To: design
Subject: kick-off, five-finger robot hand

University labs and technical schools keep asking us for a hand to put on the small robot arms they already own. We will sell a left-hand, adult-sized, five-finger robot hand from the catalogue, about 100 a year. It is a middle-priced research tool: cost matters, but a hand that can't grip won't sell.

What it must do:
- Close each finger on its own, swing the thumb across the palm and bend it: pinch, hold a bottle, make a fist.
- Press with 10 N at each fingertip. Most work is light, a 1 kg object shared by all five digits, but the middle of any one finger pad must also hold 1 kg.
- Keep its grip when the supply is cut.
- Go from open to fist within 1 s, unloaded.
- Feel a touch of 1 N at all five tips.
- Survive a knock on the back of a digit. Students will do this.

What it must fit:
- Arm flange ISO 9409-1-25-4-M4: four M4 screws on a 25 mm circle, 16 mm centring, 4 mm dowel. The wrists are up to 40 mm across. The customer mounts the hand without opening it.
- Supply 6 to 8.4 V DC and RS232, through one cable.
- At most 450 g, 220 mm from flange face to fingertip, and 95 mm across the palm. The arms carry little, and nothing may sit behind the flange.

It works indoors, dry and clean, a few hours a day. A damaged finger must be replaceable at our bench.

We are a small robotics workshop. We can't pay for production moulds that need thousands of parts to earn their cost, and two people assemble everything with hand tools.

---

**What the grip asks of a finger**

The hard number is 1 kg on one finger pad. A finger of adult size puts the middle of its pad about 76 mm from the knuckle. The arm can't help, because nothing may sit behind the flange, so every drive has to fit in the hand.

Eleven joints give the wanted grips: a knuckle and a middle joint in each finger, and swing, bend and tip in the thumb. A motor for each is too heavy. A micro linear servo weighs about 23 g with its rod, so five more would add 115 g to a hand that I estimate at 380 g, and 495 g breaks the limit. I drive six joints and let links move the other five.

For the drive I weigh a cord on a drum against a lead-screw servo. A cord on the same arm at the knuckle needs about 98 N, which is 0.49 N m on a drum of 5 mm radius, and it runs back when the power goes unless each of six drives has a brake. A lead screw locks itself. The strongest servo of this size gives 70 N running and 100 N at stall, holds 100 N unpowered and runs at 18 mm/s on 8 V. Its section is 10.8 x 13.2 mm, so four stand side by side in the palm, under knuckles at 20 mm pitch.

**Spending 100 N well**

The rod pulls 8.7 mm from the open knuckle. With a 10 mm stroke, 90 degrees would leave a mean arm of 10/1.57 = 6.4 mm, and 1 kg would ask 9.81 x 87/6.4 = 133 N. I take the 16 mm stroke; closing uses 15.7 mm.

The middle joint also costs force. Two flat links, side by side, run from a pin 6 mm above the knuckle to one 7 mm from the middle hinge and bend it as the knuckle turns. If it followed one for one from the start, the pad's effective lever would be 75 + 37 = 112 mm, and the rod would need 126 N. I place the pins so that it starts at 0.33 of the knuckle's rate. The lever is then 75 + 0.33 x 37 = 87 mm, and the rod needs 9.81 x 87/8.7 = 98 N, plus about 1 N for the return spring. The price is a middle joint that curls late.

The coupling links share 66 N, the return spring included. Each is 1 mm stainless 304 with a shank 2.8 mm wide that runs up to 0.7 mm off the line of pull: 33/2.8 + 33 x 0.7/1.3 = 30 MPa. The knuckle carries about 155 N in a bronze bush 7.6 mm long on a 3 mm pin: 155/(3 x 7.6) = 6.8 MPa. The bush sits in a milled 7075 post, which also holds the links' fixed pin, so the coupling's two fixed centres lie in one piece.

**A knock against a locked screw**

A screw that can't be driven back would take every blow. So between rod and finger I put two short links, and their upper pin rides in a curved slot in the first segment. Drawing the rod in pulls the pin against the slot's lower end and closes the finger. A push on the finger's back lets the pin run up the slot while the links fold. In line they could jam, so a stop on the short link keeps their middle pin 0.7 mm behind the line, and they always fold the same way. A torsion spring at the middle joint opens the finger and keeps the links taut. It gives 22 N mm, which is 7 N mm at the knuckle against 4.5 of finger weight.

**Finding room for the thumb**

The thumb's swing servo lies across the palm under the finger servos. It works an 11 mm crank; 70 degrees takes 2 x 11 x sin 35° = 12.6 mm. At the ends the arm is 9 mm, so stall gives 0.9 N m, or 10.9 N sideways at the pad, 82 mm from the axis. The spring that takes up play costs up to 0.9 N of that.

A bend drive in the palm would have to reach across the swing axis, so the bend servo lies inside the thumb's long segment, with a 10 mm stroke. Two links back to the cradle make segment and tip bend together, 38 and 33 degrees. Open, the pad's effective lever is 110 mm against a servo arm of 10.9 mm, so 1 kg asks 99 N here too.

**Shells, metal and rubber for a hundred hands**

Shells and segments are sintered PA12. At this volume no mould pays, and the process gives the ducts and hollow thumb freely. Sintered holes are too rough for pivots, so I ream them, and mill the slots and the wrist pocket. The palm splits in two: the rear housing carries the board and the fingers with their servos, the front shell carries the whole thumb and its swing drive. The side and back walls are 2 mm and the front is 2.8 mm, of which 1.3 mm remains under the palm's bonded rubber pad; the floor is 9 mm. Tenons and side keys take the shear between the shells, so the two small base screws don't.

The drive links are milled from stainless 303, the flat links laser-cut, the clevises and bushes machined from phosphor bronze. Most pivot pins are hardened 420, ground, with a screw in each end. Rubber tips and pads are pressed in simple moulds. All four fingers are alike.

A 2 mm yoke in the rear housing takes each finger servo's thrust on its nose. A milled clamp holds the four noses against foam.

**Wires**

Six servos at stall draw 6 x 2 = 12 A. A 16 A M12 connector in the back wall brings power and RS232 in one cable, and the board's socket and fuse are rated 15 A. Each tip has a film sensor under the rubber. Its flat lead is threaded with the plug on, so the closed ducts are about 3.4 x 2 mm, and it lies slack past the joints. The thumb's leads enter beside the swing axis, where they move least.

**Going together**

Each finger is finished on the bench with its post and servo, laid into the rear housing from the front and held by two screws from behind; then the clamp goes on. The thumb is built on the open front shell. The shells close, and the board goes in through a hatch in the back. To change a finger, I unplug through the hatch, lift off the front shell and clamp, and undo two screws.

The customer bolts the aluminium wrist plate to the arm, sets the hand on it and drives four M3 screws from below. They stand in two pairs 48 mm apart, beside the wrist.

**Against the brief**

The changes named below, longer lever arms for the rods, longer finger servos, a slot for the thumb's fork, films that reach round the tips' ends, the cable's converter, the board's current limit, the release button and a release by hand, are not in the model that follows yet, and each of them holds up its release.

- Grips: met by the joint ranges: knuckles 90 degrees, thumb swing 70 and bend 38. The index tip touches the palm pad at 89 degrees, just short of full closure.
- 10 N at the fingertips: missed near open. Without friction the open finger gives (100 x 8.7 - 7)/87 = 9.9 N; with it, I estimate 10 N only from about 35 degrees of knuckle. The thumb is as marginal. No stronger gearing comes in this size. Finger and thumb rods need longer lever arms, and the fingers a longer servo, since closing uses 15.7 of its 16 mm. Pins and palm have to be worked out anew, within the 18 mm that a rod travels in 1 s and the 25 mm of length still free, and the force measured, friction included.
- 1 kg on one pad: not shown even as a static hold: 99 N against 100 leaves 1%, and an arm 0.1 mm short takes 0.1/8.7 = 1.1%. A jolt could drop the load on a foot, and within 18 mm of travel longer lever arms gain only 18/15.7 = 1.15, good for about 0.15 g. The manual must keep the robot's acceleration below that with such a load; whether the buyers' arms can in an emergency stop is still to be asked. Near open, friction keeps the servo from moving that load; further on it is stall work, above the 70 N running force. Shared by five digits it takes about 20 N of each finger rod.
- Grip without power: met, as the screws hold 100 N, the full stall force. The other side of this is that a stop button leaves the hand clenched. To free a caught finger, a second button is to come with the hand, wired beside the first. While it is held, it feeds the hand alone from ahead of the stop and puts the serial line on break, at which the board opens every digit. With the supply itself dead it can't help; a release by hand has to be worked out.
- Closing time: met, 15.7/18 = 0.87 s on 8 V, with the thumb quicker, but longer lever arms will bring it close to 1 s, to be timed. Fed with 6 V the servos would run at about 18 x 6/8 = 13.5 mm/s and take 15.7/13.5 = 1.16 s, a miss until a converter in the cable holds them at 8 V.
- 1 N touch: to be tested. The films start at 0.5 N, but of 1 N straight on a finger's very end only sin 11° = 0.19 N reaches the film, and on the thumb's about none. That is missed: the films must reach round the ends.
- Knocks: not shown for the four fingers, which fold shut under a push; the blow is to be tested. Missed by the thumb, whose screw takes the blow. The thumb fork needs a slot like the fingers', with room in the tip for the fork's end, and the spring that now helps the thumb bend must open it instead, which costs some grip; both have to be worked out.
- Flange, 40 mm wrist, closed mounting: met. The plate has the flange's holes, spigot and dowel hole, and its M3 heads begin 21 mm from the axis, outside the wrist's 20.
- 6 to 8.4 V, RS232, one cable: one cable is met; 6 V is missed until it has a converter that steps up and down, as the servos' force and speed are rated at 8 V and fall toward 6 V. The palm has no room for it, so it sits near the supply in the cable that comes with the hand. With a tenth lost in it, a full stall of 12 x 8 = 96 W would draw 96/(6 x 0.9) = 18 A from 6 V. I limit its output to 10 A, five servos at stall, which draws 10 x 8/(6 x 0.9) = 14.8 A. The board lets no more than five press at once, and the sixth rests on its screw.
- Mass: met, about 380 g of 450 by estimate, of which the servos are 136 g.
- Length: met, about 195 mm of 220 from the flange face. Palm: met, about 83 mm of 95 over the thumb's lug.
- Indoor use: met; there are no seals, so it must stay dry. A stalled servo takes 2 x 8 = 16 W in the closed palm; how long it may press has to be worked out. Wear over years of daily use is to be tested.
- Finger exchange: met, with only screws and plugs to undo.
- Moulds and labour: met, with simple press moulds only and hand assembly.
- Price: not costed; parts and hours have to be, before release.

design.py (build123d, millimetres) builds the pieces and their assembly, and ends with product, the parts list, where each made piece names the folder of its shop programs. Its other words: bodies: what moves as one, the first standing still; joins: how the copies of a body hold; joints: a tree, each at 0 in the pose drawn; loops: pins that close a linkage; springs: their two ends; cables: drawn only; order: each copy with the way it comes from, and how far; show: about six seconds of the product at work; stands: false if it is held, hung or bolted down; mounted: what a wall, door or bench holds; part_of: the larger machine; yearly: how many are made in a year; spec: the ratings, loads, sizes and flows of such a product; drives: what moves each axis; tools: tool points with their payload. Part 1 of 3:

FILE: design.py
"""Left five-finger hand: six linear servos, eleven joints."""
import functools
import math
from collections import namedtuple

from build123d import *


ADD, CUT, KEEP = Mode.ADD, Mode.SUBTRACT, Mode.INTERSECT
Coil = namedtuple("Coil", "wire r turns pitch legs leans preload")  # a torsion spring

# ---- Linear servo: z along the rod from the rear face, +y toward the cable outlet
SERVO_W, SERVO_LOW, SERVO_HIGH, SERVO_BODY = 10.8, 5.4, 7.8, 36.5
NOSE_W, NOSE_LOW, NOSE_HIGH = 8.4, 4.4, 6.4
SERVO_R, NOSE_R, NOSE_ROOT = 2.4, 1.2, 39  # corner radii; a hollow blend leads from the body to the nose's root
SHORT_CASE, LONG_CASE = 56, 62  # 10 mm and 16 mm stroke
ROD_D, ROD_TAP, SHORT_ROD, LONG_ROD = 5, 3, 17, 23
TRUNNION_Z, TRUNNION_D, TRUNNION_SHOULDER, TRUNNION_END = 5, 3, 5.7, 8.2
OUTLET_Z, OUTLET_Y = 2.5, 8.6
CASE_RIBS, CASE_RIB_START, CASE_RIB_PITCH, CASE_SEAMS = 6, 16.6, 2, (12.8, 29)
# A thumb servo slides sideways into a closed bore; a bush screwed over its other trunnion fills the larger bore opposite
TRUNNION_LONG = TRUNNION_END - TRUNNION_SHOULDER
CLOSED_SEAT, BUSH_SEAT = TRUNNION_SHOULDER + 0.1, TRUNNION_END + 0.1  # their faces, from the servo's middle
CLOSED_DEEP, BUSH_D, BUSH_LENGTH, BUSH_SOCKET, BUSH_WEB, BUSH_HOLE = 4, 5, 7, 2.4, 2, 1.8

# ---- Pivots
PLAY, SIDE_PLAY, NYLON_PLAY = 0.04, 0.05, 0.2  # off each ground pin; beside a machined eye; beside a sintered face
GROOVED, INSERT_D, INSERT_DEEP = 0.08, 3, 4.5  # what grooves or a knurl add to a pin; the hole of an M2 insert
CLOSE_PLAY, PRESS, LEAD_IN = 0.03, 0.02, 0.3  # in the thumb's drives; a turned piece's interference; the chamfer where a pin goes in
PIN_D, SMALL_PIN_D, DOWEL_D = 3, 2.5, 2
DOWEL_RUN, SWING_RUN = DOWEL_D + CLOSE_PLAY, PIN_D + CLOSE_PLAY
HEAD = {2: (4, 0.6), 1.6: (3, 0.5), 3: (4.5, 0.8)}  # low cross-recess heads: across, high
SEAT_D, SMALL_SEAT_D = 4.4, 3.2
SHEET = 1
PITCH = {1.6: 0.35, 2: 0.4, 3: 0.5, 12: 1}

# ---- Fingers: x along the knuckle axis, -y toward the palm, z up; points are (y, z)
FINGERS = {"index": (-30, -1.5, 110, -2.5, 6.5), "middle": (-10, 1, 116.5, -0.8, 2.2),
           "ring": (10, 1, 115, 0.8, -2.2), "little": (30, -1.5, 112, 2.5, -6.5)}  # knuckle x, y, z, fan, arch
KNUCKLE, HINGE, LINK_PIN = (0, 0), (-10.5, 40), (-17.5, 41)
# The coupling links' fixed pin. The middle joint bends from 25 to 93 degrees, slowly at first, which keeps the pad's lever within 96 mm
ANCHOR, ANCHOR_R = (-0.8, 6.1), 2.3
ROD_Y = -8.7
KNEE, STOP_SLOPE = 0.7, 35  # a stop on the short link keeps the drive links' middle pin behind dead centre, so that they fold one way only
CLEVIS_PIN, FORK_PIN, SLOT_PIN = (ROD_Y, -3.7), (ROD_Y + KNEE, 1.6), (ROD_Y, 6.7)  # the spring keeps both drive links taut, on that stop
SLOT_MID, SLOT_END, SLOT_W = (-9, 10.5), (-7.8, 14.4), 2.2  # milled to size; it lets the finger be pushed shut with the rod out
KNUCKLE_RANGE = 90
LUG_HALF, LINK_X = 2.75, 2.85
CLEVIS_LENGTH, CLEVIS_HALF, CLEVIS_GAP, CLEVIS_R, CLEVIS_COLLAR, CLEVIS_FLOOR = 6.3, 3.7, 2.4, 2.8, 2, 1
FORK_HALF, FORK_GAP, FORK_BRIDGE, FORK_SEAT, EYE_R = 2.65, 1.3, 3.3, 0.4, 2.2
FIRST_ROWS = [(-5, 7.3, -12.8, 9.8, 2.6, 2.5), (8, 7.3, -13.1, 6.4, 2.6, 2.5), (20, 7.3, -14.1, 2, 2.8, 2.5),
              (32, 7.1, -15.6, -3, 3, 2.2), (45, 6.5, -16.8, -8.4, 1.6, 1.6)]  # z, half width, front, back, their radii
FIRST_ROOM, FIRST_WALL, EAR_HALF, UPPER_WINDOW, UPPER_SILL, LOWER_WINDOW = 4.75, 1.3, 4.6, 5.2, 30.7, 4.4
FIRST_LIP = 11.2
PIVOT_SEAT = 6.2  # counterbore floors at knuckle and middle joint, which take the same pin
KNUCKLE_BUSH_D, KNUCKLE_BUSH_HALF, KNUCKLE_FLANGE = 4.5, 3.8, 5.1
FIRST_BOSS = KNUCKLE_BUSH_HALF + NYLON_PLAY
OUTER_LEAN, CAP_AT = 40, 26.2
OUTER_ROWS = [(-2, 6.6, -6.5, 4.3, 3.2, 3), (12, 6.6, -6, 4.9, 3.4, 3.6), (25.2, 6.2, -5.1, 5, 3.8, 4)]
CAP_ROWS = [(0, 5.4, -4.3, 4.3), (1, 5.8, -4.6, 4.7), (6, 5.8, -4, 4.9), (12, 5.5, -2.7, 4.8), (15.8, 5, -1.5, 4.6),
            (17.8, 4.1, -0.3, 4.2), (19, 2.6, 0.8, 3.5), (19.4, 0.8, 1.7, 2.6)]
RIB_COUNT, RIB_PITCH, RIB_START, RIB_W, RIB_HIGH, RIB_PANEL = 9, 1.9, 2.3, 9, 0.7, 0.25
# The film covers the tang's whole front, which leans toward the finger's end. On that side the rubber touches only the film's live strip
SENSOR_W, SENSOR_LONG, SENSOR_T, SENSOR_RIM, SENSOR_AT, SENSOR_LEAN = 6, 15, 0.3, 0.5, (-0.8, 9.2), 11
TANG_END, TANG_BACK, CAP_RELIEF = 17, 2.8, 0.7
FINGER_PAD = (-4, 11)
POST_FRONT, POST_BACK, POST_FOOT, POST_SCREWS, POST_GRIP = -3.3, 2.5, -22, (-12, -18.5), 3.5
LEAD_GROOVE, LEAD_GROOVE_W, LEAD_WAY = ((-3.6, 3.2), (2.8, 3.9)), 1, (3.9, 4.3)  # the sensor lead: laid on edge into the side of the post's arm, then into the palm
LEAD_W, DUCT_W, DUCT_H = 1.5, 3.4, 2  # grooves take the 1.2 x 0.6 twin lead, closed ducts its 2.8 x 1.4 plug
LEAD_WAY_SIDES = (-2, 1.6)  # of the duct into the palm, from the lead
ROD_OUT = 16.3  # rod beyond the case with the finger open; 15.7 closes the finger
ROD_END = CLEVIS_PIN[1] - CLEVIS_LENGTH
NOSE_END = ROD_END - ROD_OUT
SERVO_FOOT = NOSE_END - LONG_CASE
YOKE_T, YOKE_R = 2, 3  # the servo's nose bears with its end face on a yoke round the rod
# Music wire: 22 N mm open, which is 7 at the knuckle against 4.5 of the finger's weight; 38 N mm and 1410 MPa, 59% of its strength, in a fist
FINGER_COIL = Coil(wire=0.65, r=2.9, turns=7, pitch=0.66, legs=(8, 8), leans=(19, OUTER_LEAN), preload=92)
SPRING_SLOT, FINGER_ARBOR = 2.8, (4.5, 3.1, 5.2)

# ---- Palm: z, right side, front and radius at the right corner, front at x = 8 and x = -12,
#      centre and slope of the lobe that carries the thumb, and the back
PALM_ROWS = [(0, 34.8, -20, 11, -22, -26.2, -37, -29, 20, 11),
             (16, 34.8, -20.6, 10.5, -22.8, -27.6, -37, -33, 34, 12.3),
             (30, 35.1, -20.4, 10, -21.8, -26.6, -37, -34.8, 42, 12.5),
             (42, 36, -20, 9, -20.4, -24.6, -37, -35, 46, 12.5),
             (52, 37.1, -19.8, 8, -19, -22, -36.7, -33, 44, 12.5),
             (61, 38, -19.6, 7, -18, -19.8, -35.9, -24.6, 30, 12.4),
             (70, 38.6, -19.5, 6.5, -17.6, -18.3, -34.8, -15.4, 5, 12.2),
             (82, 39.1, -19.2, 6, -17.4, -17.6, -34.4, -13.7, 0, 11.4),
             (96, 39.5, -18.4, 5.5, -16.8, -16.8, -34, -12.7, 0, 9.8),
             (112, 39.5, -18, 5.5, -16.4, -16.4, -34, -12.4, 0, 8.6)]
PALM_LEFT = -39.5
LOBE_R, SIDE_WALL, FRONT_WALL, TOP_WALL, FLOOR = 5, 2, 2.8, 1.8, 9  # walls
SHELL_TOPS, STEP_X = (96, 102.5, 100.8, 97.8), (-19, 0.5, 19.5)
SEAM_Y, BLOCK_TOP, BLOCK_FOOT = -4, -8, -24  # from each knuckle
PAD_T, GROOVE_W, GROOVE_DEEP = 1.5, 2.4, 0.6
PAD_TOP = [(36.5, 96, 2), (25.7, 95.3, 60), (13.5, 95.2, 1.5), (12.1, 99.4, 1.8), (-3.5, 98.2, 1), (-4.8, 101.2, 1.2), (-14.8, 100.4, 1.2), (-16.8, 96, 1.5), (-33.6, 93.4, 1.2)]
PAD_LEFT = [(-33.9, 74, 40), (-31.4, 64.6, 20), (-25.8, 55.5, 20), (-24.6, 40, 80), (-22, 21.5, 60), (-21.9, 5.2, 2)]
PAD_RIGHT = [(30, 4.7, 2.2), (31.2, 41.5, 50), (33.4, 53, 30)]
PAD_OUTLINE = PAD_TOP + PAD_LEFT + PAD_RIGHT  # x, z, corner radius
GROOVE_ANGLE, GROOVE_PITCH, GROOVE_FIRST = 49, 8.75, 72.6
GROOVE_SPANS = [(-27.5, -22.5), (-27.5, -2.5), (-24, 10), (-23.5, 20), (-22, 30.5), (-20, 34), (-12, 31), (-6, 25.5), (5.5, 22), (15.5, 21)]  # from x to x
BASE_SCREWS, BASE_GRIP = [(-20.2, -28.5, 2.7), (9.4, -21.4, 2.7)], 3.4
SHELL_SCREWS, SHELL_SCREW_Z, SHELL_Y, SHELL_GRIP = (-18.8, 18.8), 86, -10, 13
SHELL_BOSS_R, SHELL_HOLE, SHELL_SEAT_D = 3, 2.6, 4.6  # ISO 273 coarse
PILOT_SLOT, PILOT_WALL = 0.5, 1  # the bosses' pilots are so much longer than wide: the tenons set the shell's height
WEB_X, WEB_HALF = 17.2, 1.7  # two webs between the servos
TENONS, TENON_Z, TENON_LONG, KEY_PLAY = [(-15.6, -6.2), (-4.4, 4.8)], (1.4, 4.4), 3, 0.1  # the front shell's foot is keyed into the floor
SEAM_KEYS, KEY_HIGH, KEY_LONG = (16, 36, 56, 76), 8, 3  # and both side seams are keyed against shear
PLUG_AT, PLUG_SEAT, PLUG_FACE = (-5, 14.5), 9.5, 12.5  # M12 panel plug in the back wall, clear of the arm's flange
PLUG_D, PLUG_BARREL, PLUG_FLANGE, PLUG_TAIL, PLUG_PINS = 12, 15, 15, 4.5, 1.9
TROUGH_SIDE, TROUGH_FLOOR = 0, 7  # the plug's way in opens squarely into two pockets for the arm's screw heads
CLAMP_Z, CLAMP_HIGH, CLAMP_T, CLAMP_X, CLAMP_Y = 72, 6, 1.4, 17.8, -12.3
FOAM_W, FOAM_T, FOAM_FITTED = 8, 1.5, 1  # behind each servo's nose, squeezed by the clamp
COVER_HALF, COVER_FROM, COVER_TO, COVER_BED, COVER_GRIP = 22.5, 29.6, 79, 9.8, 1.2  # hatch over the board
COVER_SCREWS = [(-19, 33.3), (19, 33.3), (0, 75.3)]
BOARD_W, BOARD_H, BOARD_T, BOARD_Y, BOARD_Z = 42, 34, 1.2, 2.2, 54.4  # its parts face the hatch
BOARD_HOLES = [(x, y) for y in (13.8, -13.8) for x in (-18, 18)]
SERVO_SOCKET, SENSOR_SOCKET, HOST_SOCKET = (6.6, 4.6, 1.6), (4.2, 4.6, 1.6), (10.2, 22, 5.2)  # wide, deep, high
SERIAL_SOCKET = (5.4, 4.6, 1.6)  # three ways, one of them empty, so that its lead fits no sensor's socket
SERVO_SOCKETS = [(18, -1.6, 90), (11.1, -4, 0), (-11.1, -4, 0), (-18, -1.6, -90), (18, 6.4, 90), (-18, 6.4, -90)]  # x, y, turn
SENSOR_SOCKETS = [(x, 13.3, 180) for x in (6, 0, -6, -12, 12)]
HOST_AT, HOST_PITCH, SERIAL_AT = (0, -12, 0), 5, (11.7, -13.3, 0)

# ---- Wrist plate: the tool's half of ISO 9409-1-25-4-M4, for the arm's four M4 x 10 screws and its dowel
WRIST_AT, WRIST_T, WRIST_SUNK = (-8, -3.3), 4, 3
WRIST_CIRCLE, WRIST_HOLE, WRIST_PIN, SPIGOT_D, SPIGOT_LONG, SPIGOT_PLAY = 25, 4.5, 4, 16, 3, 0.02
WRIST_QUARTER = [(28, 8.6, 4), (14.5, 8.6, 6), (10.6, 12.5, 4)]  # x, y, corner radius
FLANGE_HEAD_D, FLANGE_HEAD_HIGH = 7.6, 4.4  # room in the palm's floor for those screws' heads
# The plate is bolted to the arm first. The hand's own screws are then reached beside a wrist up to 42 across
WRIST_SCREWS = [(x, y) for x in (-24, 24) for y in (-4.4, 4.4)]
WRIST_THREAD, WRIST_SCREW_LONG, WRIST_SCREW_HOLE, WRIST_INSERT, COUNTERSINK_D = 3, 10, 3.4, 6, 6.7

# ---- Thumb: the cradle's y points outward from the swing axis; the digit's z runs along its servo
SWING_AT, SPREAD, SWING_RANGE = (-37, -35), 42, 70
LUG_R, LUG_BOTTOM, LUG_TOP, WINDOW_TOP, WINDOW_R, HEEL = 7, 4.8, 11.3, 39, 11, 12.4
CRANK_R, CRANK_EAR, SWING_Z, SWING_HEADING, SWING_OUT = 11, 3.3, 15.3, 16, 0.6
CRANK_ANGLE = SWING_HEADING + 90 - SWING_RANGE / 2
SWING_EYE, SWING_EYE_T, EYE_END, EYE_CHAMFER, EYE_NECK, EYE_RELIEF = 3.6, 3.2, 6.2, 1.2, 2.3, 1
# The crank pin bears on the whole of both arms, with 9 and 7 MPa at the servo's stall
CRANK_PIN_LENGTH, CRANK_JOURNAL, EYE_RUN, CRANK_FOOT, CRANK_FOOT_LONG = 12.7, 2.55, 2.6, 3.2, 2
CRANK_NECK, HOOK_Z, HOOK_W = 1.6, 22.6, 0.8
CLIP_GROOVE, CLIP_D, CLIP_T = 1.9, 4.5, 0.5  # DIN 6799
BLANK_D, BLANK_HEAD, BLANK_HEAD_T = 4, 5, 0.8  # the plug that shuts the crank pin's way in
BRACKET_R, BRACKET_FOOT, BRACKET_TOP = 4.2, 2.6, 23.4  # the swing servo's seats on the front shell
# Pulls the crank with 4.8 to 8.4 N, three times the moment of the thumb's weight or more, and so takes up the swing's play
PULL_WIRE, PULL_D, PULL_TURNS, PULL_FREE, PULL_ANCHOR = 0.5, 4, 52, 32, (16.5, -11.8, 23.6)
ANCHOR_LENGTH, ANCHOR_NECK, ANCHOR_BOSS = 8, 1.2, 2.8  # the neck lies so far from the pin's end, and from its boss
SWING_PIN, PULL_TAP, SWING_BORE_TOP, CRADLE_FOOT = 12, 3, 45.5, LUG_TOP + 0.2
SET_SCREW_PLACES = [(43, -4), (8.5, 115)]  # height, heading
LINK_ANCHOR, THUMB_RISE = (12.5, 22.3), 36
THUMB_PIVOT, THUMB_HINGE, THUMB_LINK_PIN = (9.5, -2), (0, 70), (8, 63)
BEND_TRUNNION = (-1.5, -5)  # gives the servo an arm of 10.6 to 11.4 about the pivot
BEND_WAY_IN = (-2.8, 4.2)  # from the trunnion's seat to where it is clear of the links' bosses
LINK_DOWEL, LINK_DOWEL_X, LINK_DOWEL_BORE = 8, 5.55, 2.95  # pressed into the cheeks, 0.05 tight
# Takes up the bend's play and helps the grip: 71 N mm open, 37 bent, 1120 MPa at most
BEND_COIL, BEND_SLOT, BEND_ARBOR = Coil(wire=0.9, r=2.8, turns=7, pitch=0.92, legs=(7, 10), leans=(-6, 35), preload=80), 4.3, (4, 2.1, 8)
ROOT_R, ROOT_SOLID, ROOT_END = 2.8, 12, 26  # the segment's root: round the pivot, solid right across up to here, and run out into the wall
BEND_RANGE = 38  # the segment meets the fairing at 40; with 33 at the tip the thumb curls 71 degrees
CRADLE_ROWS = [(-8.4, 4, 11, 29, 1, 3), (-5, 8.4, 10.8, 34.4, 1.5, 4.5), (0, 9.6, 10.6, 36.4, 2.5, 5), (3, 10.7, 10.6, 36.4, 3, 4.4),
               (8, 13.4, 10.6, 36.2, 3.4, 2.8), (14, 14.4, 10.6, 39.8, 3.4, 2.2), (22, 14.7, 10.6, 44.7, 3.4, 2.2), (33, 14.5, 10.6, 51, 3.4, 2.2)]
CHEEK_GAP, HUB_R, HUB_WAIST, HUB_TOP, CRANK_TOP, CRADLE_ROOF = 12.1, 8.3, 6.6, 24, 19.8, 32.4
THUMB_ROWS = [(-6, 10.8, -10, 13, 6, 3), (16, 11, -10.4, 14.2, 6.2, 5.5), (25, 11.3, -11.6, 14.4, 6.4, 6.2), (33, 11.6, -12.5, 14, 6.2, 6.5),
              (48, 10.6, -9.4, 12, 5.2, 5.5), (69, 10.1, -3.8, 9, 2.6, 4)]
THUMB_FLANK, THUMB_WALL, HOOD_RIM = 10.5, 1.4, 1.4
HOOD_LIP, HOOD_ARCH = 30.7, 6  # the mouth's inner edge is cut back to a land of 0.8
THUMB_FORK, THUMB_COLLAR, THUMB_FORK_FLOOR, THUMB_FORK_HALF, THUMB_FORK_GAP, THUMB_FORK_R = 14.5, 7.7, 1.3, 5.3, 4.1, 3
THUMB_LINK_X, THUMB_EAR, TIP_HALF, TIP_SEAT, TIP_EAR_R = 5.75, 7, 9.3, 8.2, 3.3
TIP_ROWS = [(58, 9.3, -4, 12, 1, 1), (66, 9.3, -4, 12.4, 1, 2), (73, 9.2, -3.6, 13.2, 1.5, 4), (83, 8.6, -2.9, 9.3, 3.6, 4.2), (92, 7.6, -1.9, 5.4, 3.2, 3.2),
            (95.4, 5.8, -1.2, 3.6, 2.2, 2.2), (96.9, 3, -0.2, 2, 0.9, 1)]
THUMB_PAD_FROM, THUMB_PAD_TO, THUMB_PAD_W, THUMB_PAD_BED = 79.2, 97.2, 15, 0.4
PAD_RIM, PAD_RIM_END = (-1.1, 81.2), 91.5  # the rim beside the pad slopes down to the floor, and keeps a land of 0.8
THUMB_GROOVES, THUMB_GROOVE_FIRST, THUMB_GROOVE_PITCH = 7, 81.6, 2.1
# The pad's plate floats on the film. Two posts take the drag, and the screws in their ends keep it in with a little lift
PLATE_T, PLATE_PLAY, PLATE_LIFT, PLATE_POST_D, PLATE_POST_LONG = 1, 0.1, 0.2, 3.2, 3.4
PLATE_POSTS, POST_BORE = [(-4.8, 82.4), (4.8, 82.4)], 3.3
PLATE_POST_END = THUMB_PAD_BED + PLATE_POST_LONG
PLATE_SEAT = PLATE_POST_END - PLATE_LIFT
THUMB_SENSOR_AT, THUMB_SENSOR_BED, PEDESTAL_HIGH = 88.5, THUMB_PAD_BED + SENSOR_T, 0.4

PALM = Pos(0, 0, WRIST_T - WRIST_SUNK + SPIGOT_LONG)  # the palm's base, from which the whole hand is measured
WRIST = Pos(*WRIST_AT, WRIST_SUNK - WRIST_T)
KNUCKLES = [Pos(x, y, z) * Rot(0, 0, arch) * Rot(0, fan, 0) for x, y, z, fan, arch in FINGERS.values()]
OUTER = Pos(0, *HINGE) * Rot(OUTER_LEAN, 0, 0)
SPRING_FOOT = Pos(0, *HINGE) * Rot(FINGER_COIL.leans[0], 0, 0)
CAP = OUTER * Pos(0, 0, CAP_AT)
FILM = Pos(0, *SENSOR_AT) * Rot(-SENSOR_LEAN, 0, 0)
THUMB_FILM = Pos(0, THUMB_SENSOR_BED, THUMB_SENSOR_AT)
BEND_SPRING = Pos(0, *THUMB_PIVOT) * Rot(0, 0, 180)
CRADLE = Pos(*SWING_AT) * Rot(0, 0, 90 + SPREAD)
DIGIT = Pos(0, *LINK_ANCHOR) * Rot(THUMB_RISE - 90, 0, 0)
THUMB = CRADLE * DIGIT
BOARD = Pos(0, BOARD_Y, BOARD_Z) * Rot(0, 0, 180) * Rot(90, 0, 0)
FOAMS = [k * Pos(0, ROD_Y + NOSE_HIGH + FOAM_FITTED, CLAMP_Z + CLAMP_HIGH / 2 - k.position.Z) for k in KNUCKLES]


def polar(centre, r, angle):
    return (centre[0] + r * math.cos(math.radians(angle)), centre[1] + r * math.sin(math.radians(angle)))


CRANK_PIN = polar(SWING_AT, CRANK_R, CRANK_ANGLE)
CRADLE_CRANK = polar((0, 0), CRANK_R, CRANK_ANGLE - 90 - SPREAD)
CRANK_GROOVES = [(CLIP_GROOVE, CRANK_TOP - CRADLE_FOOT, CLIP_T + SIDE_PLAY), (CRANK_NECK, HOOK_Z - HOOK_W / 2 - CRADLE_FOOT, HOOK_W)]  # diameter, from, wide
SWING_TRUNNION = polar(CRANK_PIN, SWING_EYE + SWING_OUT + LONG_CASE - TRUNNION_Z, SWING_HEADING)
SWING_SERVO = Pos(*SWING_TRUNNION, SWING_Z) * Rot(0, 0, SWING_HEADING) * Rot(0, -90, 0) * Pos(0, 0, -TRUNNION_Z)
PULL_LINE = Plane((*CRANK_PIN, HOOK_Z), z_dir=Vector(PULL_ANCHOR) - Vector(*CRANK_PIN, HOOK_Z)).location * Pos(0, 0, SMALL_PIN_D / 2)
PULL_LENGTH = round(math.dist((*CRANK_PIN, HOOK_Z), PULL_ANCHOR) - SMALL_PIN_D / 2 - 1.7, 1)
BEND_LEAN = math.degrees(math.atan2(BEND_TRUNNION[0] - THUMB_HINGE[0], THUMB_HINGE[1] - BEND_TRUNNION[1]))
BEND_LINE = THUMB * Pos(0, *BEND_TRUNNION) * Rot(BEND_LEAN, 0, 0)
BEND_SERVO = BEND_LINE * Rot(0, 0, 180) * Pos(0, 0, -TRUNNION_Z)
WRIST_HOLES = [polar((0, 0), WRIST_CIRCLE / 2, 45 + 90 * k) for k in range(4)]
WRIST_DOWEL = polar((0, 0), WRIST_CIRCLE / 2, 180)


# ---------------------------------------------------------------- sketches and features

def spot(place, *p):
    return tuple(round(v, 4) for v in (place * Pos(*p)).position)


def way(place, *v):
    return tuple(round(c, 6) for c in (place * Pos(*v)).position - place.position)


def outline(*corners):
    """A closed sketch through corners (a, b), or (a, b, radius) where they are rounded."""
    face = Face(Wire.make_polygon([c[:2] for c in corners]))
    for c in corners:
        if len(c) > 2:
            face = face.fillet_2d(c[2], [face.vertices().sort_by_distance((*c[:2], 0))[0]])
    return face


def disc(centre, r):
    return Pos(*centre) * Face(Wire.make_circle(r))


def rect(a0, a1, b0, b1, r=0):
    return outline(*[(a, b, r) if r else (a, b) for a, b in ((a0, b0), (a1, b0), (a1, b1), (a0, b1))])


def lever(p, rp, q, rq):
    """Two eyes and the tangents between them."""
    angle = math.degrees(math.atan2(q[1] - p[1], q[0] - p[0]))
    turn = math.degrees(math.acos((rp - rq) / math.dist(p, q)))
    a, b, c, d = polar(p, rp, angle + turn), polar(p, rp, angle - turn), polar(q, rq, angle - turn), polar(q, rq, angle + turn)
    return Face(Wire([Edge.make_three_point_arc(a, polar(p, -rp, angle), b), Edge.make_line(b, c),
                      Edge.make_three_point_arc(c, polar(q, rq, angle), d), Edge.make_line(d, a)]))


def prisms(sketch, plane, spans, mode):
    """Extrudes a sketch, or a list of them, over each span along the plane's normal."""
    for_all = sketch if isinstance(sketch, list) else [sketch]
    return extrude([plane.offset(a) * s for s in for_all for a, _ in spans], spans[0][1] - spans[0][0], dir=plane.z_dir, mode=mode)


def along_x(sketch, x0, x1, mode=ADD, at=Location()):
    """Extrudes a (y, z) sketch."""
    return prisms(sketch, Plane(at * Plane.YZ.location), [(x0, x1)], mode)


def both_sides(sketch, x0, x1, mode=ADD, at=Location()):
    return prisms(sketch, Plane(at * Plane.YZ.location), [(x0, x1), (-x1, -x0)], mode)


def along_y(sketch, y0, y1, mode=ADD, at=Location()):
    """Extrudes an (x, z) sketch."""
    return prisms(sketch, Plane(at * Plane.XZ.location), [(-y1, -y0)], mode)


def along_z(sketch, z0, z1, mode=ADD, at=Location()):
    """Extrudes an (x, y) sketch."""
    return prisms(sketch, Plane(at), [(z0, z1)], mode)


def duct(p, q, d, at=Location()):
    """Cuts a round way from p to q."""
    add(at * Solid.make_cylinder(d / 2, math.dist(p, q), Plane(p, z_dir=Vector(q) - Vector(p))), mode=CUT)


def lead_in(mouth, inward, d, at=Location()):
    """Chamfers a bore's mouth."""
    start = Plane(Vector(mouth) - Vector(inward) * 0.05, z_dir=inward)
    add(at * Solid.make_cone(d / 2 + LEAD_IN + 0.05, d / 2 - 0.05, LEAD_IN + 0.1, start), mode=CUT)


def pivot_hole(centre, d, mouth, at=Location()):
    """A bore right across a piece, chamfered at x = mouth, where its pin goes in."""
    along_x(disc(centre, d / 2), -15, 15, CUT, at)
    lead_in((mouth, *centre), (-math.copysign(1, mouth), 0, 0), d, at)


def even(rows, count):
    """Rows at even steps, on curves that pass through the given ones and never overshoot them."""
    steps = [math.hypot(b[0] - a[0], max(abs(v - u) for u, v in zip(a[1:4], b[1:4]))) for a, b in zip(rows, rows[1:])]
    rates = [[(v - u) / h for u, v in zip(a, b)] for a, b, h in zip(rows, rows[1:], steps)]
    slopes = [rates[0], *([2 * p * q / (p + q) if p * q > 0 else 0 for p, q in zip(a, b)] for a, b in zip(rates, rates[1:])), rates[-1]]
    out = []
    for i in range(count):
        s, k = i * sum(steps) / (count - 1), 0
        while k < len(steps) - 1 and s > steps[k]:
            s, k = s - steps[k], k + 1
        t, h = s / steps[k], steps[k]
        out.append([(1 + 2 * t) * (1 - t) ** 2 * a + t * (1 - t) ** 2 * h * p + t * t * (3 - 2 * t) * b + t * t * (t - 1) * h * q
                    for a, b, p, q in zip(rows[k], rows[k + 1], slopes[k], slopes[k + 1])])
    return out


def boxy(z, half, front, back, rf, rb):
    """A section with flat sides and rounded corners."""
    corners = [((half - rb, back - rb), rb), ((rb - half, back - rb), rb), ((rf - half, front + rf), rf), ((half - rf, front + rf), rf)]
    arcs = [[(*polar(c, r, 90 * k + a), z) for a in (0, 45, 90)] for k, (c, r) in enumerate(corners)]
    return Wire([e for k in range(4) for e in (Edge.make_three_point_arc(*arcs[k]), Edge.make_line(arcs[k][2], arcs[(k + 1) % 4][0]))])


def oval(z, half, front, back, full=2.6):
    """A section a little fuller than an ellipse."""
    bulge = lambda v: math.copysign(abs(v) ** (2 / full), v)
    ring = [polar((0, 0), 1, 90 + 22.5 * k) for k in range(16)]
    points = [Vector(half * bulge(a), (front + back) / 2 + (back - front) / 2 * bulge(b), z) for a, b in ring]
    return Wire([Edge.make_spline(points, periodic=True, parameters=list(range(17)))])


def limb(rows, section=boxy, count=12):
    return Solid.make_loft([section(*r) for r in even(rows, count)])


def rims(part, test=lambda e: True):
    """The sharp edges of a part's lofted skin."""
    found = []
    for edge in filter(test, part.edges()):
        faces = [f for f in part.faces() if any(edge.is_same(e) for e in f.edges())]
        if len(faces) == 2 and any(f.geom_type == GeomType.BSPLINE for f in faces):
            if faces[0].normal_at(edge @ 0.5).get_angle(faces[1].normal_at(edge @ 0.5)) > 10:
                found.append(edge)
    return found


# ---------------------------------------------------------------- palm

def palm_section(z, right, front, corner, mid, thenar, lobe_x, lobe_y, slope, back, inset=0.0):
    """The palm's outline at one height; inset 1 is the inside of its walls."""
    side, face = SIDE_WALL * inset, FRONT_WALL * inset
    right, left, back, corner, front = right - side, PALM_LEFT + side, back - side, corner - side, front + face
    lobe, r, knee, edge = (lobe_x, lobe_y + face - side), LOBE_R - side, (right - corner, front + corner), 1.5 - side / 4
    at = lambda p: Vector(*p, z)
    nose, tail = polar(lobe, r, slope - 90), polar(lobe, r, 180)
    third = (-9 - tail[1]) / 3
    shoulder = 5.4 - 0.75 * side
    return Wire([
        Edge.make_line(at((right, edge)), at((right, knee[1]))),
        Edge.make_three_point_arc(*(at(polar(knee, corner, a)) for a in (0, -45, -90))),
        Edge.make_spline([at((knee[0], front)), at((8, mid + face)), at((-12, thenar + face)), at(nose)],
                         [Vector(8 - knee[0], 0), Vector(*polar((0, 0), -22, slope))], parameters=[0, 1, 2, 3], scale=False),
        Edge.make_three_point_arc(at(nose), at(polar(lobe, r, slope / 2 - 135)), at(tail)),
        Edge.make_bezier(at(tail), at((tail[0], tail[1] + third)), at((left, -9 - third)), at((left, -9))),
        Edge.make_line(at((left, -9)), at((left, edge))),
        Edge.make_bezier(*map(at, [(left, edge), (left, shoulder), (left + 6, back), (-16, back), (0, back)])),
        Edge.make_bezier(*map(at, [(0, back), (16, back), (right - 6, back), (right, shoulder), (right, edge)]))])


@functools.cache
def palm_body(inset=0.0):
    return Solid.make_loft([palm_section(*r, inset) for r in even(PALM_ROWS, 24)])


def stairs(tops, bottom, r=0.0, inset=0.0):
    """The stepped knuckle line seen from the front, with all that lies below it."""
    line = [(-60, tops[0] - inset)]
    for x, a, b in zip(STEP_X, tops, tops[1:]):
        x, run = x + math.copysign(inset, b - a), 0.6 if abs(b - a) > 5 else 0.9
        line += [(x - run, a - inset, r), (x + run, b - inset, r)] if r else [(x - run, a - inset), (x + run, b - inset)]
    return outline((-60, bottom), (60, bottom), (60, tops[-1] - inset), *line[::-1])


def seam(beyond):
    """In plan, all that lies on one side of the arched seam between the shells."""
    reach = [(-30, 8), (-8, 8), (-8, 8), (-8, 30)]
    line = [spot(k, x, SEAM_Y, 0)[:2] for k, ends in zip(KNUCKLES, reach) for x in ends]
    return outline(*line, (line[-1][0], beyond), (line[0][0], beyond))


@functools.cache
def pad_recess(gap=0.0):
    with BuildPart() as recess:
        along_y(Face(outline(*PAD_OUTLINE).outer_wire().offset_2d(gap)) if gap else outline(*PAD_OUTLINE), -45, -10)
        add(Pos(0, PAD_T, 0) * palm_body(), mode=CUT)
    return recess.part


@functools.cache
def pad_grooves():
    with BuildPart() as grooves:
        for k, span in enumerate(GROOVE_SPANS):
            x0, z0 = polar((0, 0), GROOVE_FIRST - k * GROOVE_PITCH, GROOVE_ANGLE + 90)
            p, q = [(x, z0 + (x - x0) * math.tan(math.radians(GROOVE_ANGLE))) for x in span]
            along_y(lever(p, GROOVE_W / 2, q, GROOVE_W / 2), -40, -12)
        add(Pos(0, GROOVE_DEEP, 0) * palm_body(), mode=CUT)
    return grooves.part


def make_palm_pad():
    with BuildPart() as pad:
        add(pad_recess())
        add(palm_body(), mode=KEEP)
        add(pad_grooves(), mode=CUT)
    return pad.part


def palm_face_y(x, z):
    return min(p.Y for p, _ in palm_body().find_intersection_points(Axis((x, -60, z), (0, 1, 0))))


def swing_bracket(gap=0.0):
    """In plan, either seat of the swing servo."""
    (x, y), r = SWING_TRUNNION, BRACKET_R + gap
    return outline((13.4 - gap, -24), (13.4 - gap, -16), (x - r, y - 3), (x - r, y + r, 3), (x + r, y + r, 3), (x + r, y - 0.5 + gap), (36, y - 0.5 + gap), (36, -24))


def tenons(gap=0.0):
    """In plan, the tenons at the front shell's foot."""
    wall = lambda x: palm_face_y(x, TENON_Z[0]) + FRONT_WALL
    return [outline((a - gap, wall(a) - 1), (b + gap, wall(b) - 1), (b + gap, wall(b) + TENON_LONG + 3 * gap, 1), (a - gap, wall(a) + TENON_LONG + 3 * gap, 1)) for a, b in TENONS]


def seam_keys(gap, mode):
    """Keys on the rear housing's side walls, which enter the inner half of the front shell's."""
    y = spot(KNUCKLES[0], -8, SEAM_Y, 0)[1]
    for z in SEAM_KEYS:
        half, tip = KEY_HIGH / 2 + gap, y - KEY_LONG - 3 * gap
        key = outline((y + 3, z - half), (y + 3, z + half), (tip, z + half, 1), (tip, z - half, 1))
        for point, _ in palm_body(1).find_intersection_points(Axis((0, y, z), (1, 0, 0))):
            along_x(key, point.X - 0.7 - 2 * gap, point.X + 0.7 + 2 * gap, mode)


def make_front_shell():
    with BuildPart() as room:
        add(palm_body(1))
        along_y(stairs(SHELL_TOPS, -1, inset=TOP_WALL), -60, 30, KEEP)
        along_z(rect(-30, 30, -8, 20), WINDOW_TOP - 1, 49, CUT, CRADLE)  # upper swing bearing
        along_z(rect(-30, 30, -HEEL - 1.8, 20), -1, LUG_TOP - 1, CUT, CRADLE)  # heel wall under the lug
    with BuildPart() as lug:
        along_z(lever((-1.2, 0), LUG_R, (4.5, -12), 7.4), LUG_BOTTOM, LUG_TOP)
        fillet(lug.edges().group_by(Axis.Z)[0], 4)
        along_z(rect(-30, 30, -30, -HEEL - 1), 0, 20, CUT)
    with BuildPart() as window:
        along_z(lever((0, 0), WINDOW_R, (1.6, -0.6), WINDOW_R), 0, WINDOW_TOP)
        fillet(window.edges().group_by(Axis.Z)[-1], 2)
    with BuildPart() as brackets:  # the whole swing drive hangs on this shell, and is coupled while it lies open
        along_z(swing_bracket(), BRACKET_FOOT, SWING_Z - BUSH_SEAT)
        along_z(swing_bracket(), SWING_Z + CLOSED_SEAT, BRACKET_TOP)
        along_y(disc(PULL_ANCHOR[::2], 2.4), -25, PULL_ANCHOR[1] - ANCHOR_BOSS)
        add(palm_body(0.7), mode=KEEP)
    with BuildPart() as shell:
        add(palm_body())
        along_y(stairs(SHELL_TOPS, -1, 2.2), -60, 30, KEEP)
        fillet(rims(shell.part, lambda e: e.bounding_box().min.Z > 90), 1.6)
        along_z(seam(-60), -1, 120, KEEP)
        add(room.part, mode=CUT)
        for x in SHELL_SCREWS:  # bosses for the screws from the back
            along_y(disc((x, SHELL_SCREW_Z), SHELL_BOSS_R), palm_face_y(x, SHELL_SCREW_Z) + 2, SHELL_Y)
            along_y(disc((x, SHELL_SCREW_Z), INSERT_D / 2), SHELL_Y - 4.4, SHELL_Y, CUT)
        add(brackets.part)
        along_z(tenons(), *TENON_Z)
        seam_keys(KEY_PLAY, CUT)
        for x, y, z in BASE_SCREWS:
            along_y(rect(x - 2.6, x + 2.6, 0, 5.4), y + 1.6, y + BASE_GRIP)
        add(pad_recess(0.1), mode=CUT)
        heel = [(20, LUG_BOTTOM + 1.5), (-HEEL, LUG_BOTTOM + 1.5, 1.2), (-HEEL, -0.1, 1.2), (-HEEL - 3, -0.1)]  # blended under the lug, rounded at the base
        along_x(outline(*heel, (-HEEL - 3, -1), (20, -1)), -30, 30, CUT, CRADLE)
        add(CRADLE * window.part, mode=CUT)
        add(CRADLE * lug.part)
        along_x(rect(-30, SWING_AT[1] + CRANK_R + CRANK_EAR + 0.4, LUG_TOP - 0.1, HUB_TOP + 1, 0.3), -46, -37.5, CUT)  # passes the crank
        along_z(rect(-NOSE_W / 2 - 0.4, 0, -NOSE_LOW - 0.4, NOSE_HIGH + 2.4), SERVO_BODY, LONG_CASE + 0.4, CUT, SWING_SERVO)  # under the servo's nose
        along_z(rect(-9, 9, -0.4, 9), WINDOW_TOP - 1, WINDOW_TOP + 2.4, CUT, CRADLE)  # step in the fairing's nose
        along_x(rect(-2, -0.4, WINDOW_TOP + 2, WINDOW_TOP + 6.4), -9, -4.5, CUT, CRADLE)
        along_z(disc(SWING_AT, PIN_D / 2), 0, SWING_BORE_TOP, CUT)  # its floor stops the upper pin
        lead_in((*SWING_AT, LUG_BOTTOM), (0, 0, 1), PIN_D)
        lead_in((*SWING_AT, WINDOW_TOP), (0, 0, 1), PIN_D)
        along_z(disc(CRANK_PIN, BLANK_HEAD / 2), LUG_BOTTOM, LUG_BOTTOM + 2)  # seat for the plug's head
        along_z(disc(CRANK_PIN, BLANK_D / 2), 0, LUG_TOP + 1, CUT)  # way in for the crank pin
        lead_in((*CRANK_PIN, LUG_BOTTOM), (0, 0, 1), BLANK_D)
        for z, heading in SET_SCREW_PLACES:
            duct((*SWING_AT, z), (*polar(SWING_AT, 4, heading), z), 2.2)
            duct((*polar(SWING_AT, 2.4, heading), z), (*polar(SWING_AT, 11, heading), z), INSERT_D)
        x, y = SWING_TRUNNION
        along_z(disc((x, y), TRUNNION_D / 2), SWING_Z, BRACKET_TOP, CUT)
        along_z(disc((x, y), BUSH_D / 2), 0, SWING_Z, CUT)
        along_z(rect(x - 1.7, x + 1.7, y, y + 6), SWING_Z - BUSH_SEAT - TRUNNION_LONG - 0.1, SWING_Z, CUT)  # the trunnion's way in, across the load
        lead_in((x, y, SWING_Z + CLOSED_SEAT), (0, 0, 1), TRUNNION_D)
        lead_in((x, y, BRACKET_FOOT), (0, 0, 1), BUSH_D)
        along_y(disc(PULL_ANCHOR[::2], DOWEL_D / 2), PULL_ANCHOR[1] + ANCHOR_NECK - ANCHOR_LENGTH, -10, CUT)
        along_z(rect(12, PULL_ANCHOR[0] + 2.4, PULL_ANCHOR[1] - ANCHOR_BOSS, 0), SWING_Z, 27, CUT)  # room for the spring's hook
        for k in KNUCKLES:
            along_z(rect(-CLEVIS_HALF - 0.5, CLEVIS_HALF + 0.5, ROD_Y - CLEVIS_R - 0.5, 0, 0.6), -20, -10, CUT, k)  # rod openings
        for x, y, z in BASE_SCREWS:
            along_y(disc((x, z), 1.6), y - 5, y, CUT)
            along_y(disc((x, z), 0.9), y, y + 5, CUT)
    return shell.part


def hatch(gap=0.0):
    return rect(-COVER_HALF - gap, COVER_HALF + gap, COVER_FROM - gap, COVER_TO + gap, 3 + gap)


def hatch_lugs(r):
    return [lever((x, z), r, (x, z + math.copysign(4.5, z - BOARD_Z)), r) for x, z in COVER_SCREWS]


def plug_section(gap=0.0):
    """The panel plug's barrel, with the flat that keeps it from turning."""
    return (disc((0, 0), PLUG_D / 2 + gap) & rect(-9, PLUG_D / 2 - 0.7 + gap, -9, 9)).faces()[0]


def wrist_outline(gap=0.0):
    half = WRIST_QUARTER + [(-x, y, r) for x, y, r in WRIST_QUARTER[::-1]]
    face = outline(*half, *[(x, -y, r) for x, y, r in half[::-1]])
    return Face(face.outer_wire().offset_2d(gap)) if gap else face


def make_wrist_plate():
    """Its spigot centres it on the arm; its outline centres and clocks it in the palm's floor."""
    with BuildPart() as plate:
        along_z(wrist_outline(), 0, WRIST_T)
        along_z(disc((0, 0), (SPIGOT_D - SPIGOT_PLAY) / 2), -SPIGOT_LONG, 0)
        levels = plate.edges().group_by(Axis.Z)
        chamfer(levels[0] + levels[-1], LEAD_IN)
        along_z([disc(p, WRIST_HOLE / 2) for p in WRIST_HOLES], 0, WRIST_T, CUT)
        along_z(disc(WRIST_DOWEL, WRIST_PIN / 2), 0, WRIST_T, CUT)
        lead_in((*WRIST_DOWEL, 0), (0, 0, 1), WRIST_PIN)
        with Locations(*[Pos(*p) * Rot(180, 0, 0) for p in WRIST_SCREWS]):
            CounterSinkHole(WRIST_SCREW_HOLE / 2, COUNTERSINK_D / 2, counter_sink_angle=90)
    return plate.part


def make_back_cover():
    """Board and plugs are reached through it."""
    with BuildPart() as cover:
        along_y(hatch(), 5, 16)
        add(palm_body(), mode=KEEP)
        add(palm_body(1), mode=CUT)
        along_y([disc(p, 3) for p in COVER_SCREWS], COVER_BED - 1, COVER_BED + 1)
        along_y(hatch_lugs(3.3), 5, COVER_BED, CUT)
        along_y([disc(p, 1.2) for p in COVER_SCREWS], 5, 16, CUT)
        along_y([disc(p, SEAT_D / 2) for p in COVER_SCREWS], COVER_BED + COVER_GRIP, 16, CUT)
    return cover.part


def shell_pilots(wall=0.0):
    """Upright slots that centre the front shell's two bosses sideways."""
    r = SHELL_BOSS_R + KEY_PLAY + wall
    return [lever((x, SHELL_SCREW_Z - PILOT_SLOT / 2), r, (x, SHELL_SCREW_Z + PILOT_SLOT / 2), r) for x in SHELL_SCREWS]

def make_rear_housing():
    tops = [z + BLOCK_TOP for _, _, z, _, _ in FINGERS.values()]
    root, channel = SERVO_FOOT + NOSE_ROOT + NYLON_PLAY, NOSE_W / 2 + 0.15
    with BuildPart() as inside:  # all
        for k, (x0, x1) in zip(KNUCKLES, ((-6, 6.4), (-11.5, 10), (-10, 11.5), (-6.4, 6))):
            along_z(rect(-6.5, 6.5, SEAM_Y + 0.5, 16), BLOCK_FOOT, BLOCK_TOP - 1, at=k)  # round the knuckle post
            along_z(rect(x0, x1, ROD_Y, ROD_Y + NOSE_HIGH + 2.2), root, BLOCK_FOOT + 1, at=k)  # nose seat, clear of the servo's blend
        for k in KNUCKLES[:3]:  # foot seats; the swing servo's upper seat is the little finger's
            along_z(rect(-4.5, 4.5, ROD_Y - 0.5, -1), SERVO_FOOT - 2.3, SERVO_FOOT - 0.3, at=k)
            along_z(rect(-1.5, 1.5, -2, 16), SERVO_FOOT - 2.7, SERVO_FOOT - 0.5, at=k)
        along_y(shell_pilots(PILOT_WALL), SHELL_Y - 1.5, 16)
        for x in (-CLAMP_X, CLAMP_X):
            along_y(disc((x, CLAMP_Z + CLAMP_HIGH / 2), 3), CLAMP_Y, -2)
        along_z([disc(p, 3) for p in BOARD_HOLES], -INSERT_DEEP - 1, 0, at=BOARD)
        along_y(hatch_lugs(3), COVER_BED - 3.5, 16)
        web = [(16, COVER_FROM - 1), (5, COVER_FROM - 1), (BOARD_Y - 0.7, 35), (BOARD_Y - 0.7, CLAMP_Z - 1), (-12, CLAMP_Z - 1), (-14, 50), (-14, 30)]
        along_x(outline(*web, (-9.5, 21), (-9.5, 1), (16, 1)), -WEB_X - WEB_HALF, WEB_HALF - WEB_X)
        along_x(outline(*web, (-8, 26.5), (16, 26.5)), WEB_X - WEB_HALF, WEB_X + WEB_HALF)  # ends above the swing servo
        duct((19.2, 7, 24), (20.6, 3, 32), 3.4)  # whose lead passes here
        add(palm_body(0.5), mode=KEEP)
    with BuildPart() as floor:
        add(palm_body(1.1))
        along_z(rect(PALM_LEFT + SIDE_WALL + 0.3, 60, -60, 0), 0, FLOOR, KEEP)
        along_z(rect(-40, 40, -HEEL - 2.1, 30), -1, 10, CUT, CRADLE)
        along_z([rect(x - 2.9, x + 2.9, y - 5, y + BASE_GRIP) for x, y, _ in BASE_SCREWS], 0, 5.4 + KEY_PLAY, CUT)
        along_z(tenons(KEY_PLAY), TENON_Z[0] - KEY_PLAY, TENON_Z[1] + KEY_PLAY, CUT)
    with BuildPart() as room:
        add(palm_body(1))
        along_y(stairs(tops, FLOOR, inset=2.4), -60, 30, KEEP)
        for k in KNUCKLES:
            along_z(rect(-11, 11, -12, SEAM_Y + 1.8), -17, 0, CUT, k)  # wall behind the clevises
    with BuildPart() as stop:  # what the open finger's heel comes up to
        along_x(outline((2.2, BLOCK_TOP - 2), (4.6, -2.2, 3), (7.8, 0.9, 0.5), (8.2, -2.4, 6), (6.6, BLOCK_TOP - 2)), -7.8, 7.8)
        fillet(stop.edges().filter_by(Axis.X, reverse=True), 0.45)
    with BuildPart() as seat:  # for one finger's post, servo and sensor lead
        brow = [(SEAM_Y - 0.4, BLOCK_TOP - 5), (SEAM_Y + 0.1, BLOCK_TOP - 2.3, 2.5), (SEAM_Y + 3, BLOCK_TOP - 0.3, 6), (SEAM_Y + 6, BLOCK_TOP + 0.8)]
        along_x(outline(*brow, (SEAM_Y - 2, brow[-1][1]), (SEAM_Y - 2, brow[0][1])), -7.7, 10.5)  # the rounded edge behind the clevis
        flank = [(LUG_HALF + 0.1, POST_BACK), (LUG_HALF + 0.1, POST_FRONT), (LUG_HALF + 0.7, SEAM_Y + 0.1), (LUG_HALF + 0.7, -12)]  # with a lead-in
        along_z(outline(*[(-x, y) for x, y in flank], *flank[::-1]), POST_FOOT, 2)
        along_z(rect(-channel, channel, -14, ROD_Y + NOSE_HIGH), root - 1, NOSE_END + SIDE_PLAY)
        along_z(lever((0, ROD_Y), YOKE_R, (0, -14), YOKE_R), NOSE_END, -20)  # the rod passes the yoke that takes the thrust
        along_z(rect(-4.7, 4.7, -14, SEAM_Y), NOSE_END + YOKE_T, -20)
        along_y([disc((0, z), 1.2) for z in POST_SCREWS], 0, 20)
        along_y([disc((0, z), SEAT_D / 2) for z in POST_SCREWS], POST_BACK + POST_GRIP, 20)
        along_z(Pos(*LEAD_WAY) * rect(*LEAD_WAY_SIDES, -1, 1, 0.5), BLOCK_FOOT - 1, 0)  # passes the lead's plug
        along_z(Pos(*LEAD_WAY) * rect(*LEAD_WAY_SIDES, -2, 0), BLOCK_TOP - 0.5, 0)  # in the heel stop it is an open groove
    with BuildPart() as opening:
        along_y(hatch(NYLON_PLAY), 5, 16)
        along_y(hatch_lugs(3), 5, COVER_BED, CUT)
    with BuildPart() as housing:
        add(palm_body())
        along_y(stairs(tops, -1, 1.6), -60, 30, KEEP)
        fillet(rims(housing.part, lambda e: e.bounding_box().min.Z > 90), 0.8)
        along_z(seam(30), -1, 120, KEEP)
        add(room.part, mode=CUT)
        add(floor.part)
        add(inside.part)
        add(opening.part, mode=CUT)
        seam_keys(0, ADD)
        along_x(rect(-7, 0, -13.4, BLOCK_TOP - 0.2, 1), -9.7, -7.7, at=KNUCKLES[0])  # guard beside the index clevis
        with Locations(*KNUCKLES):
            add(stop.part)
            add(seat.part, mode=CUT)
        for place in FOAMS:
            along_y(rect(-FOAM_W / 2 - 0.2, FOAM_W / 2 + 0.2, -CLAMP_HIGH / 2 - 0.2, CLAMP_HIGH / 2 + 0.2), -FOAM_T, 0, CUT, place)
        along_y([disc(p, INSERT_D / 2) for p in COVER_SCREWS], 5, COVER_BED, CUT)
        along_y(shell_pilots(), SHELL_Y - 2, SHELL_Y, CUT)
        along_y([disc((x, SHELL_SCREW_Z), SHELL_HOLE / 2) for x in SHELL_SCREWS], SHELL_Y, 20, CUT)
        along_y([disc((x, SHELL_SCREW_Z), SHELL_SEAT_D / 2) for x in SHELL_SCREWS], SHELL_Y + SHELL_GRIP, 20, CUT)
        along_y([disc((x, CLAMP_Z + CLAMP_HIGH / 2), INSERT_D / 2) for x in (-CLAMP_X, CLAMP_X)], CLAMP_Y, CLAMP_Y + INSERT_DEEP, CUT)
        along_z([disc(p, INSERT_D / 2) for p in BOARD_HOLES], -INSERT_DEEP, 0, CUT, BOARD)
        along_z(swing_bracket(KEY_PLAY), BRACKET_FOOT - NYLON_PLAY, FLOOR + 1, CUT)  # its floor keeps the swing servo up in its seat
        along_y(disc(PLUG_AT, PLUG_FLANGE / 2 + 1.5), PLUG_SEAT, PLUG_FACE)
        along_y(disc(PLUG_AT, PLUG_FLANGE / 2 + NYLON_PLAY), PLUG_SEAT - PLUG_BARREL - PLUG_TAIL, PLUG_SEAT, CUT)
        along_y(rect(PLUG_AT[0], TROUGH_SIDE, TROUGH_FLOOR, FLOOR + 1), PLUG_SEAT - PLUG_BARREL - PLUG_TAIL, PLUG_SEAT, CUT)
        along_y(Pos(*PLUG_AT) * plug_section(0.1), PLUG_SEAT, PLUG_FACE, CUT)
        lead_in((PLUG_AT[0], PLUG_SEAT, PLUG_AT[1]), (0, 1, 0), PLUG_D + 0.2)
        along_z(wrist_outline(CLOSE_PLAY), 0, WRIST_T, CUT, WRIST)
        along_z([disc(p, FLANGE_HEAD_D / 2) for p in WRIST_HOLES], 0, WRIST_T + FLANGE_HEAD_HIGH, CUT, WRIST)
        along_z([disc(p, (WRIST_THREAD + 1) / 2) for p in WRIST_SCREWS], WRIST_T, WRIST_T + WRIST_INSERT + 1, CUT, WRIST)
        for x, y, z in BASE_SCREWS:
            along_y(disc((x, z), 1.3), y, y + BASE_GRIP + 4, CUT)
    return housing.part


def clamp_plan():
    """The clamp's back follows the four noses, with a flat for a screw between each pair."""
    nose = lambda k, x: spot(KNUCKLES[k], x, ROD_Y - NOSE_LOW, -38)[:2]
    back = [nose(2, -4.2), nose(2, 4.2), (CLAMP_X - 3, CLAMP_Y), (CLAMP_X + 3.8, CLAMP_Y), nose(3, -3.9), nose(3, 0.5)]
    front = [(x + dx, y - CLAMP_T) for (x, y), dx in zip(back, (0, 0, 0, -0.6, -0.6, 0))]
    half = [(*p, 1.6) if k in (3, 4, 7, 8) else p for k, p in enumerate(back + front[::-1])]
    return outline(*half, *[(-p[0], *p[1:]) for p in half[::-1]])


def make_servo_clamp():
    with BuildPart() as clamp:
        along_z(clamp_plan(), 0, CLAMP_HIGH)
        for x in (-CLAMP_X, CLAMP_X):
            along_y(disc((x, CLAMP_HIGH / 2), 1.2), -20, 0, CUT)
    return clamp.part


def make_controller_board():
    with BuildPart() as board:
        along_z(rect(-BOARD_W / 2, BOARD_W / 2, -BOARD_H / 2, BOARD_H / 2), 0, BOARD_T)
        for p in BOARD_HOLES:
            along_z(disc(p, 1.1), 0, BOARD_T, CUT)
    return board.part


# ---------------------------------------------------------------- fingers

def make_first_segment():
    side = outline((-5.6, -4.2, 4.6), (2.4, -4, 3.5), (14, 7.2), (14, 30), (-6, 38), (-6.9, 43.8, 3.3), (-14.3, 43.8, 3.6), (-14.1, 33.9, 3), (-19, 28.4),
                   (-19, 24), (-11.7, 6, 10), (-8.4, 2.5, 5))
    with BuildPart() as room:
        add(limb([(z, FIRST_ROOM, front + FIRST_WALL, back - FIRST_WALL, 1, 0.8) for z, _, front, back, _, _ in FIRST_ROWS]))
        along_y(rect(-UPPER_WINDOW, UPPER_WINDOW, UPPER_SILL, 50, 2), -20, -11)  # passes the link pin's screws, with all their side play
        along_y(rect(-LOWER_WINDOW, LOWER_WINDOW, -9, FIRST_LIP, 2), -20, -11.6)
        along_y(rect(-FIRST_ROOM + 0.1, FIRST_ROOM - 0.1, -9, 10, 0.5), 0, 20)  # the back clears the post
        along_x(rect(-13, 0, 36.4, 50), -EAR_HALF, EAR_HALF)
        both_sides(lever(HINGE, 3.3, (HINGE[0] + 3, HINGE[1] + 2), 4.5), EAR_HALF, 8, CUT)
        both_sides([disc(KNUCKLE, 2.8), rect(-21, ROD_Y + 3, -2, FIRST_LIP + 1, 3)], FIRST_BOSS, 8, CUT)  # thicker round the knuckle and the slot
    with BuildSketch() as slot:
        SlotArc(Edge.make_three_point_arc(SLOT_PIN, SLOT_MID, SLOT_END), SLOT_W)
    with BuildPart() as segment:
        add(limb(FIRST_ROWS))
        along_x(side, -9, 9, KEEP)
        fillet(rims(segment.part), 0.7)
        add(room.part, mode=CUT)
        along_x(rect(0, coil_outside(FINGER_COIL), -FINGER_COIL.legs[0] - 1, -3), -SPRING_SLOT, SPRING_SLOT, CUT, SPRING_FOOT)  # seat of the spring's leg
        fillet(rims(segment.part, lambda e: abs(e.center().X) < 1 and e.center().Y < ROD_Y and e.center().Z < FIRST_LIP + 1), 0.6)  # the lip
        along_x(slot.face(), -9, 9, CUT)
        for centre in (KNUCKLE, HINGE):
            both_sides(disc(centre, SEAT_D / 2), PIVOT_SEAT, 9, CUT)
            pivot_hole(centre, PIN_D, PIVOT_SEAT)
    return segment.part


def live_strip():
    """The part of a film that feels."""
    half, reach = SENSOR_W / 2 - SENSOR_RIM, SENSOR_LONG / 2 - SENSOR_RIM
    return rect(-half, half, -reach, reach, 1.5)


@functools.cache
def tang(relief=0.0):
    """The core under the rubber tip, with a waist that keeps the tip on."""
    end = TANG_END + relief / 2
    with BuildPart() as core:
        along_y(outline((-3.4, -2), (3.4, -2), (3.4, 3), (4, 3.6), (3.2, end, 2.6), (-3.2, end, 2.6), (-4, 3.6), (-3.4, 3)), -4, TANG_BACK)
        along_x(rect(-6, -relief, -12, 12), -5, 5, CUT, FILM)
    return core.part


def make_outer_segment():
    with BuildPart() as skin:
        add(limb(OUTER_ROWS, count=6))
        fillet(skin.edges().group_by(Axis.Z)[-1], 0.5)
    with BuildPart() as segment:
        add(OUTER * skin.part)
        along_x(outline((2, 44.1), (-13, 44.1), (-18.2, 43.9), (-29, 50.5), (-29, 28), (2, 28)), -9, 9, CUT)
        along_x(rect(-18, -11, 41, 46), -LUG_HALF, LUG_HALF)
        along_x(lever(HINGE, 3.3, (-12, 45.5), 2.8), NYLON_PLAY - EAR_HALF, EAR_HALF - NYLON_PLAY)
        along_x(lever(LINK_PIN, 3, HINGE, 2.9), -LUG_HALF, LUG_HALF)
        along_x((rect(-19.8, -18, 42.8, 45.5) - disc((-20.05, 43.95), 0.9)).faces()[0], -LUG_HALF, LUG_HALF)  # blends the lug into the heel
        along_z(rect(-5, 5, -3.9, 3.9, 3.2), -1.5, 0, at=CAP)  # neck in the groove
        add(CAP * tang())
        # The spring's room and the duct keep to the back, so that the link's lug stands on a full web
        back = coil_outside(FINGER_COIL)
        along_x(lever((0, 0), back + 0.3, (0, -6), back + 0.3), -SPRING_SLOT, SPRING_SLOT, CUT, OUTER)
        along_x(rect(back - DUCT_H, back, 0, FINGER_COIL.legs[1] + 1), -SPRING_SLOT, SPRING_SLOT, CUT, OUTER)
        rear = [(back, FINGER_COIL.legs[1]), (-0.4, CAP_AT), (-1.7, CAP_AT + 2.2)]  # it comes out at the film's tail
        along_x(outline(*rear, *[(y - DUCT_H, z) for y, z in rear[::-1]]), -DUCT_W / 2, DUCT_W / 2, CUT, OUTER)
        along_x(lever((0, 0), back + 1.1, (2, 9), 0.8), -LEAD_W / 2, LEAD_W / 2, CUT, OUTER)  # the lead passes before the coil
        along_x(disc((-4.6, 0), 1.8), -LEAD_W / 2, LEAD_W / 2, CUT, OUTER)
        pivot_hole(HINGE, PIN_D, EAR_HALF - NYLON_PLAY)
        pivot_hole(LINK_PIN, PIN_D, LUG_HALF)
    return segment.part
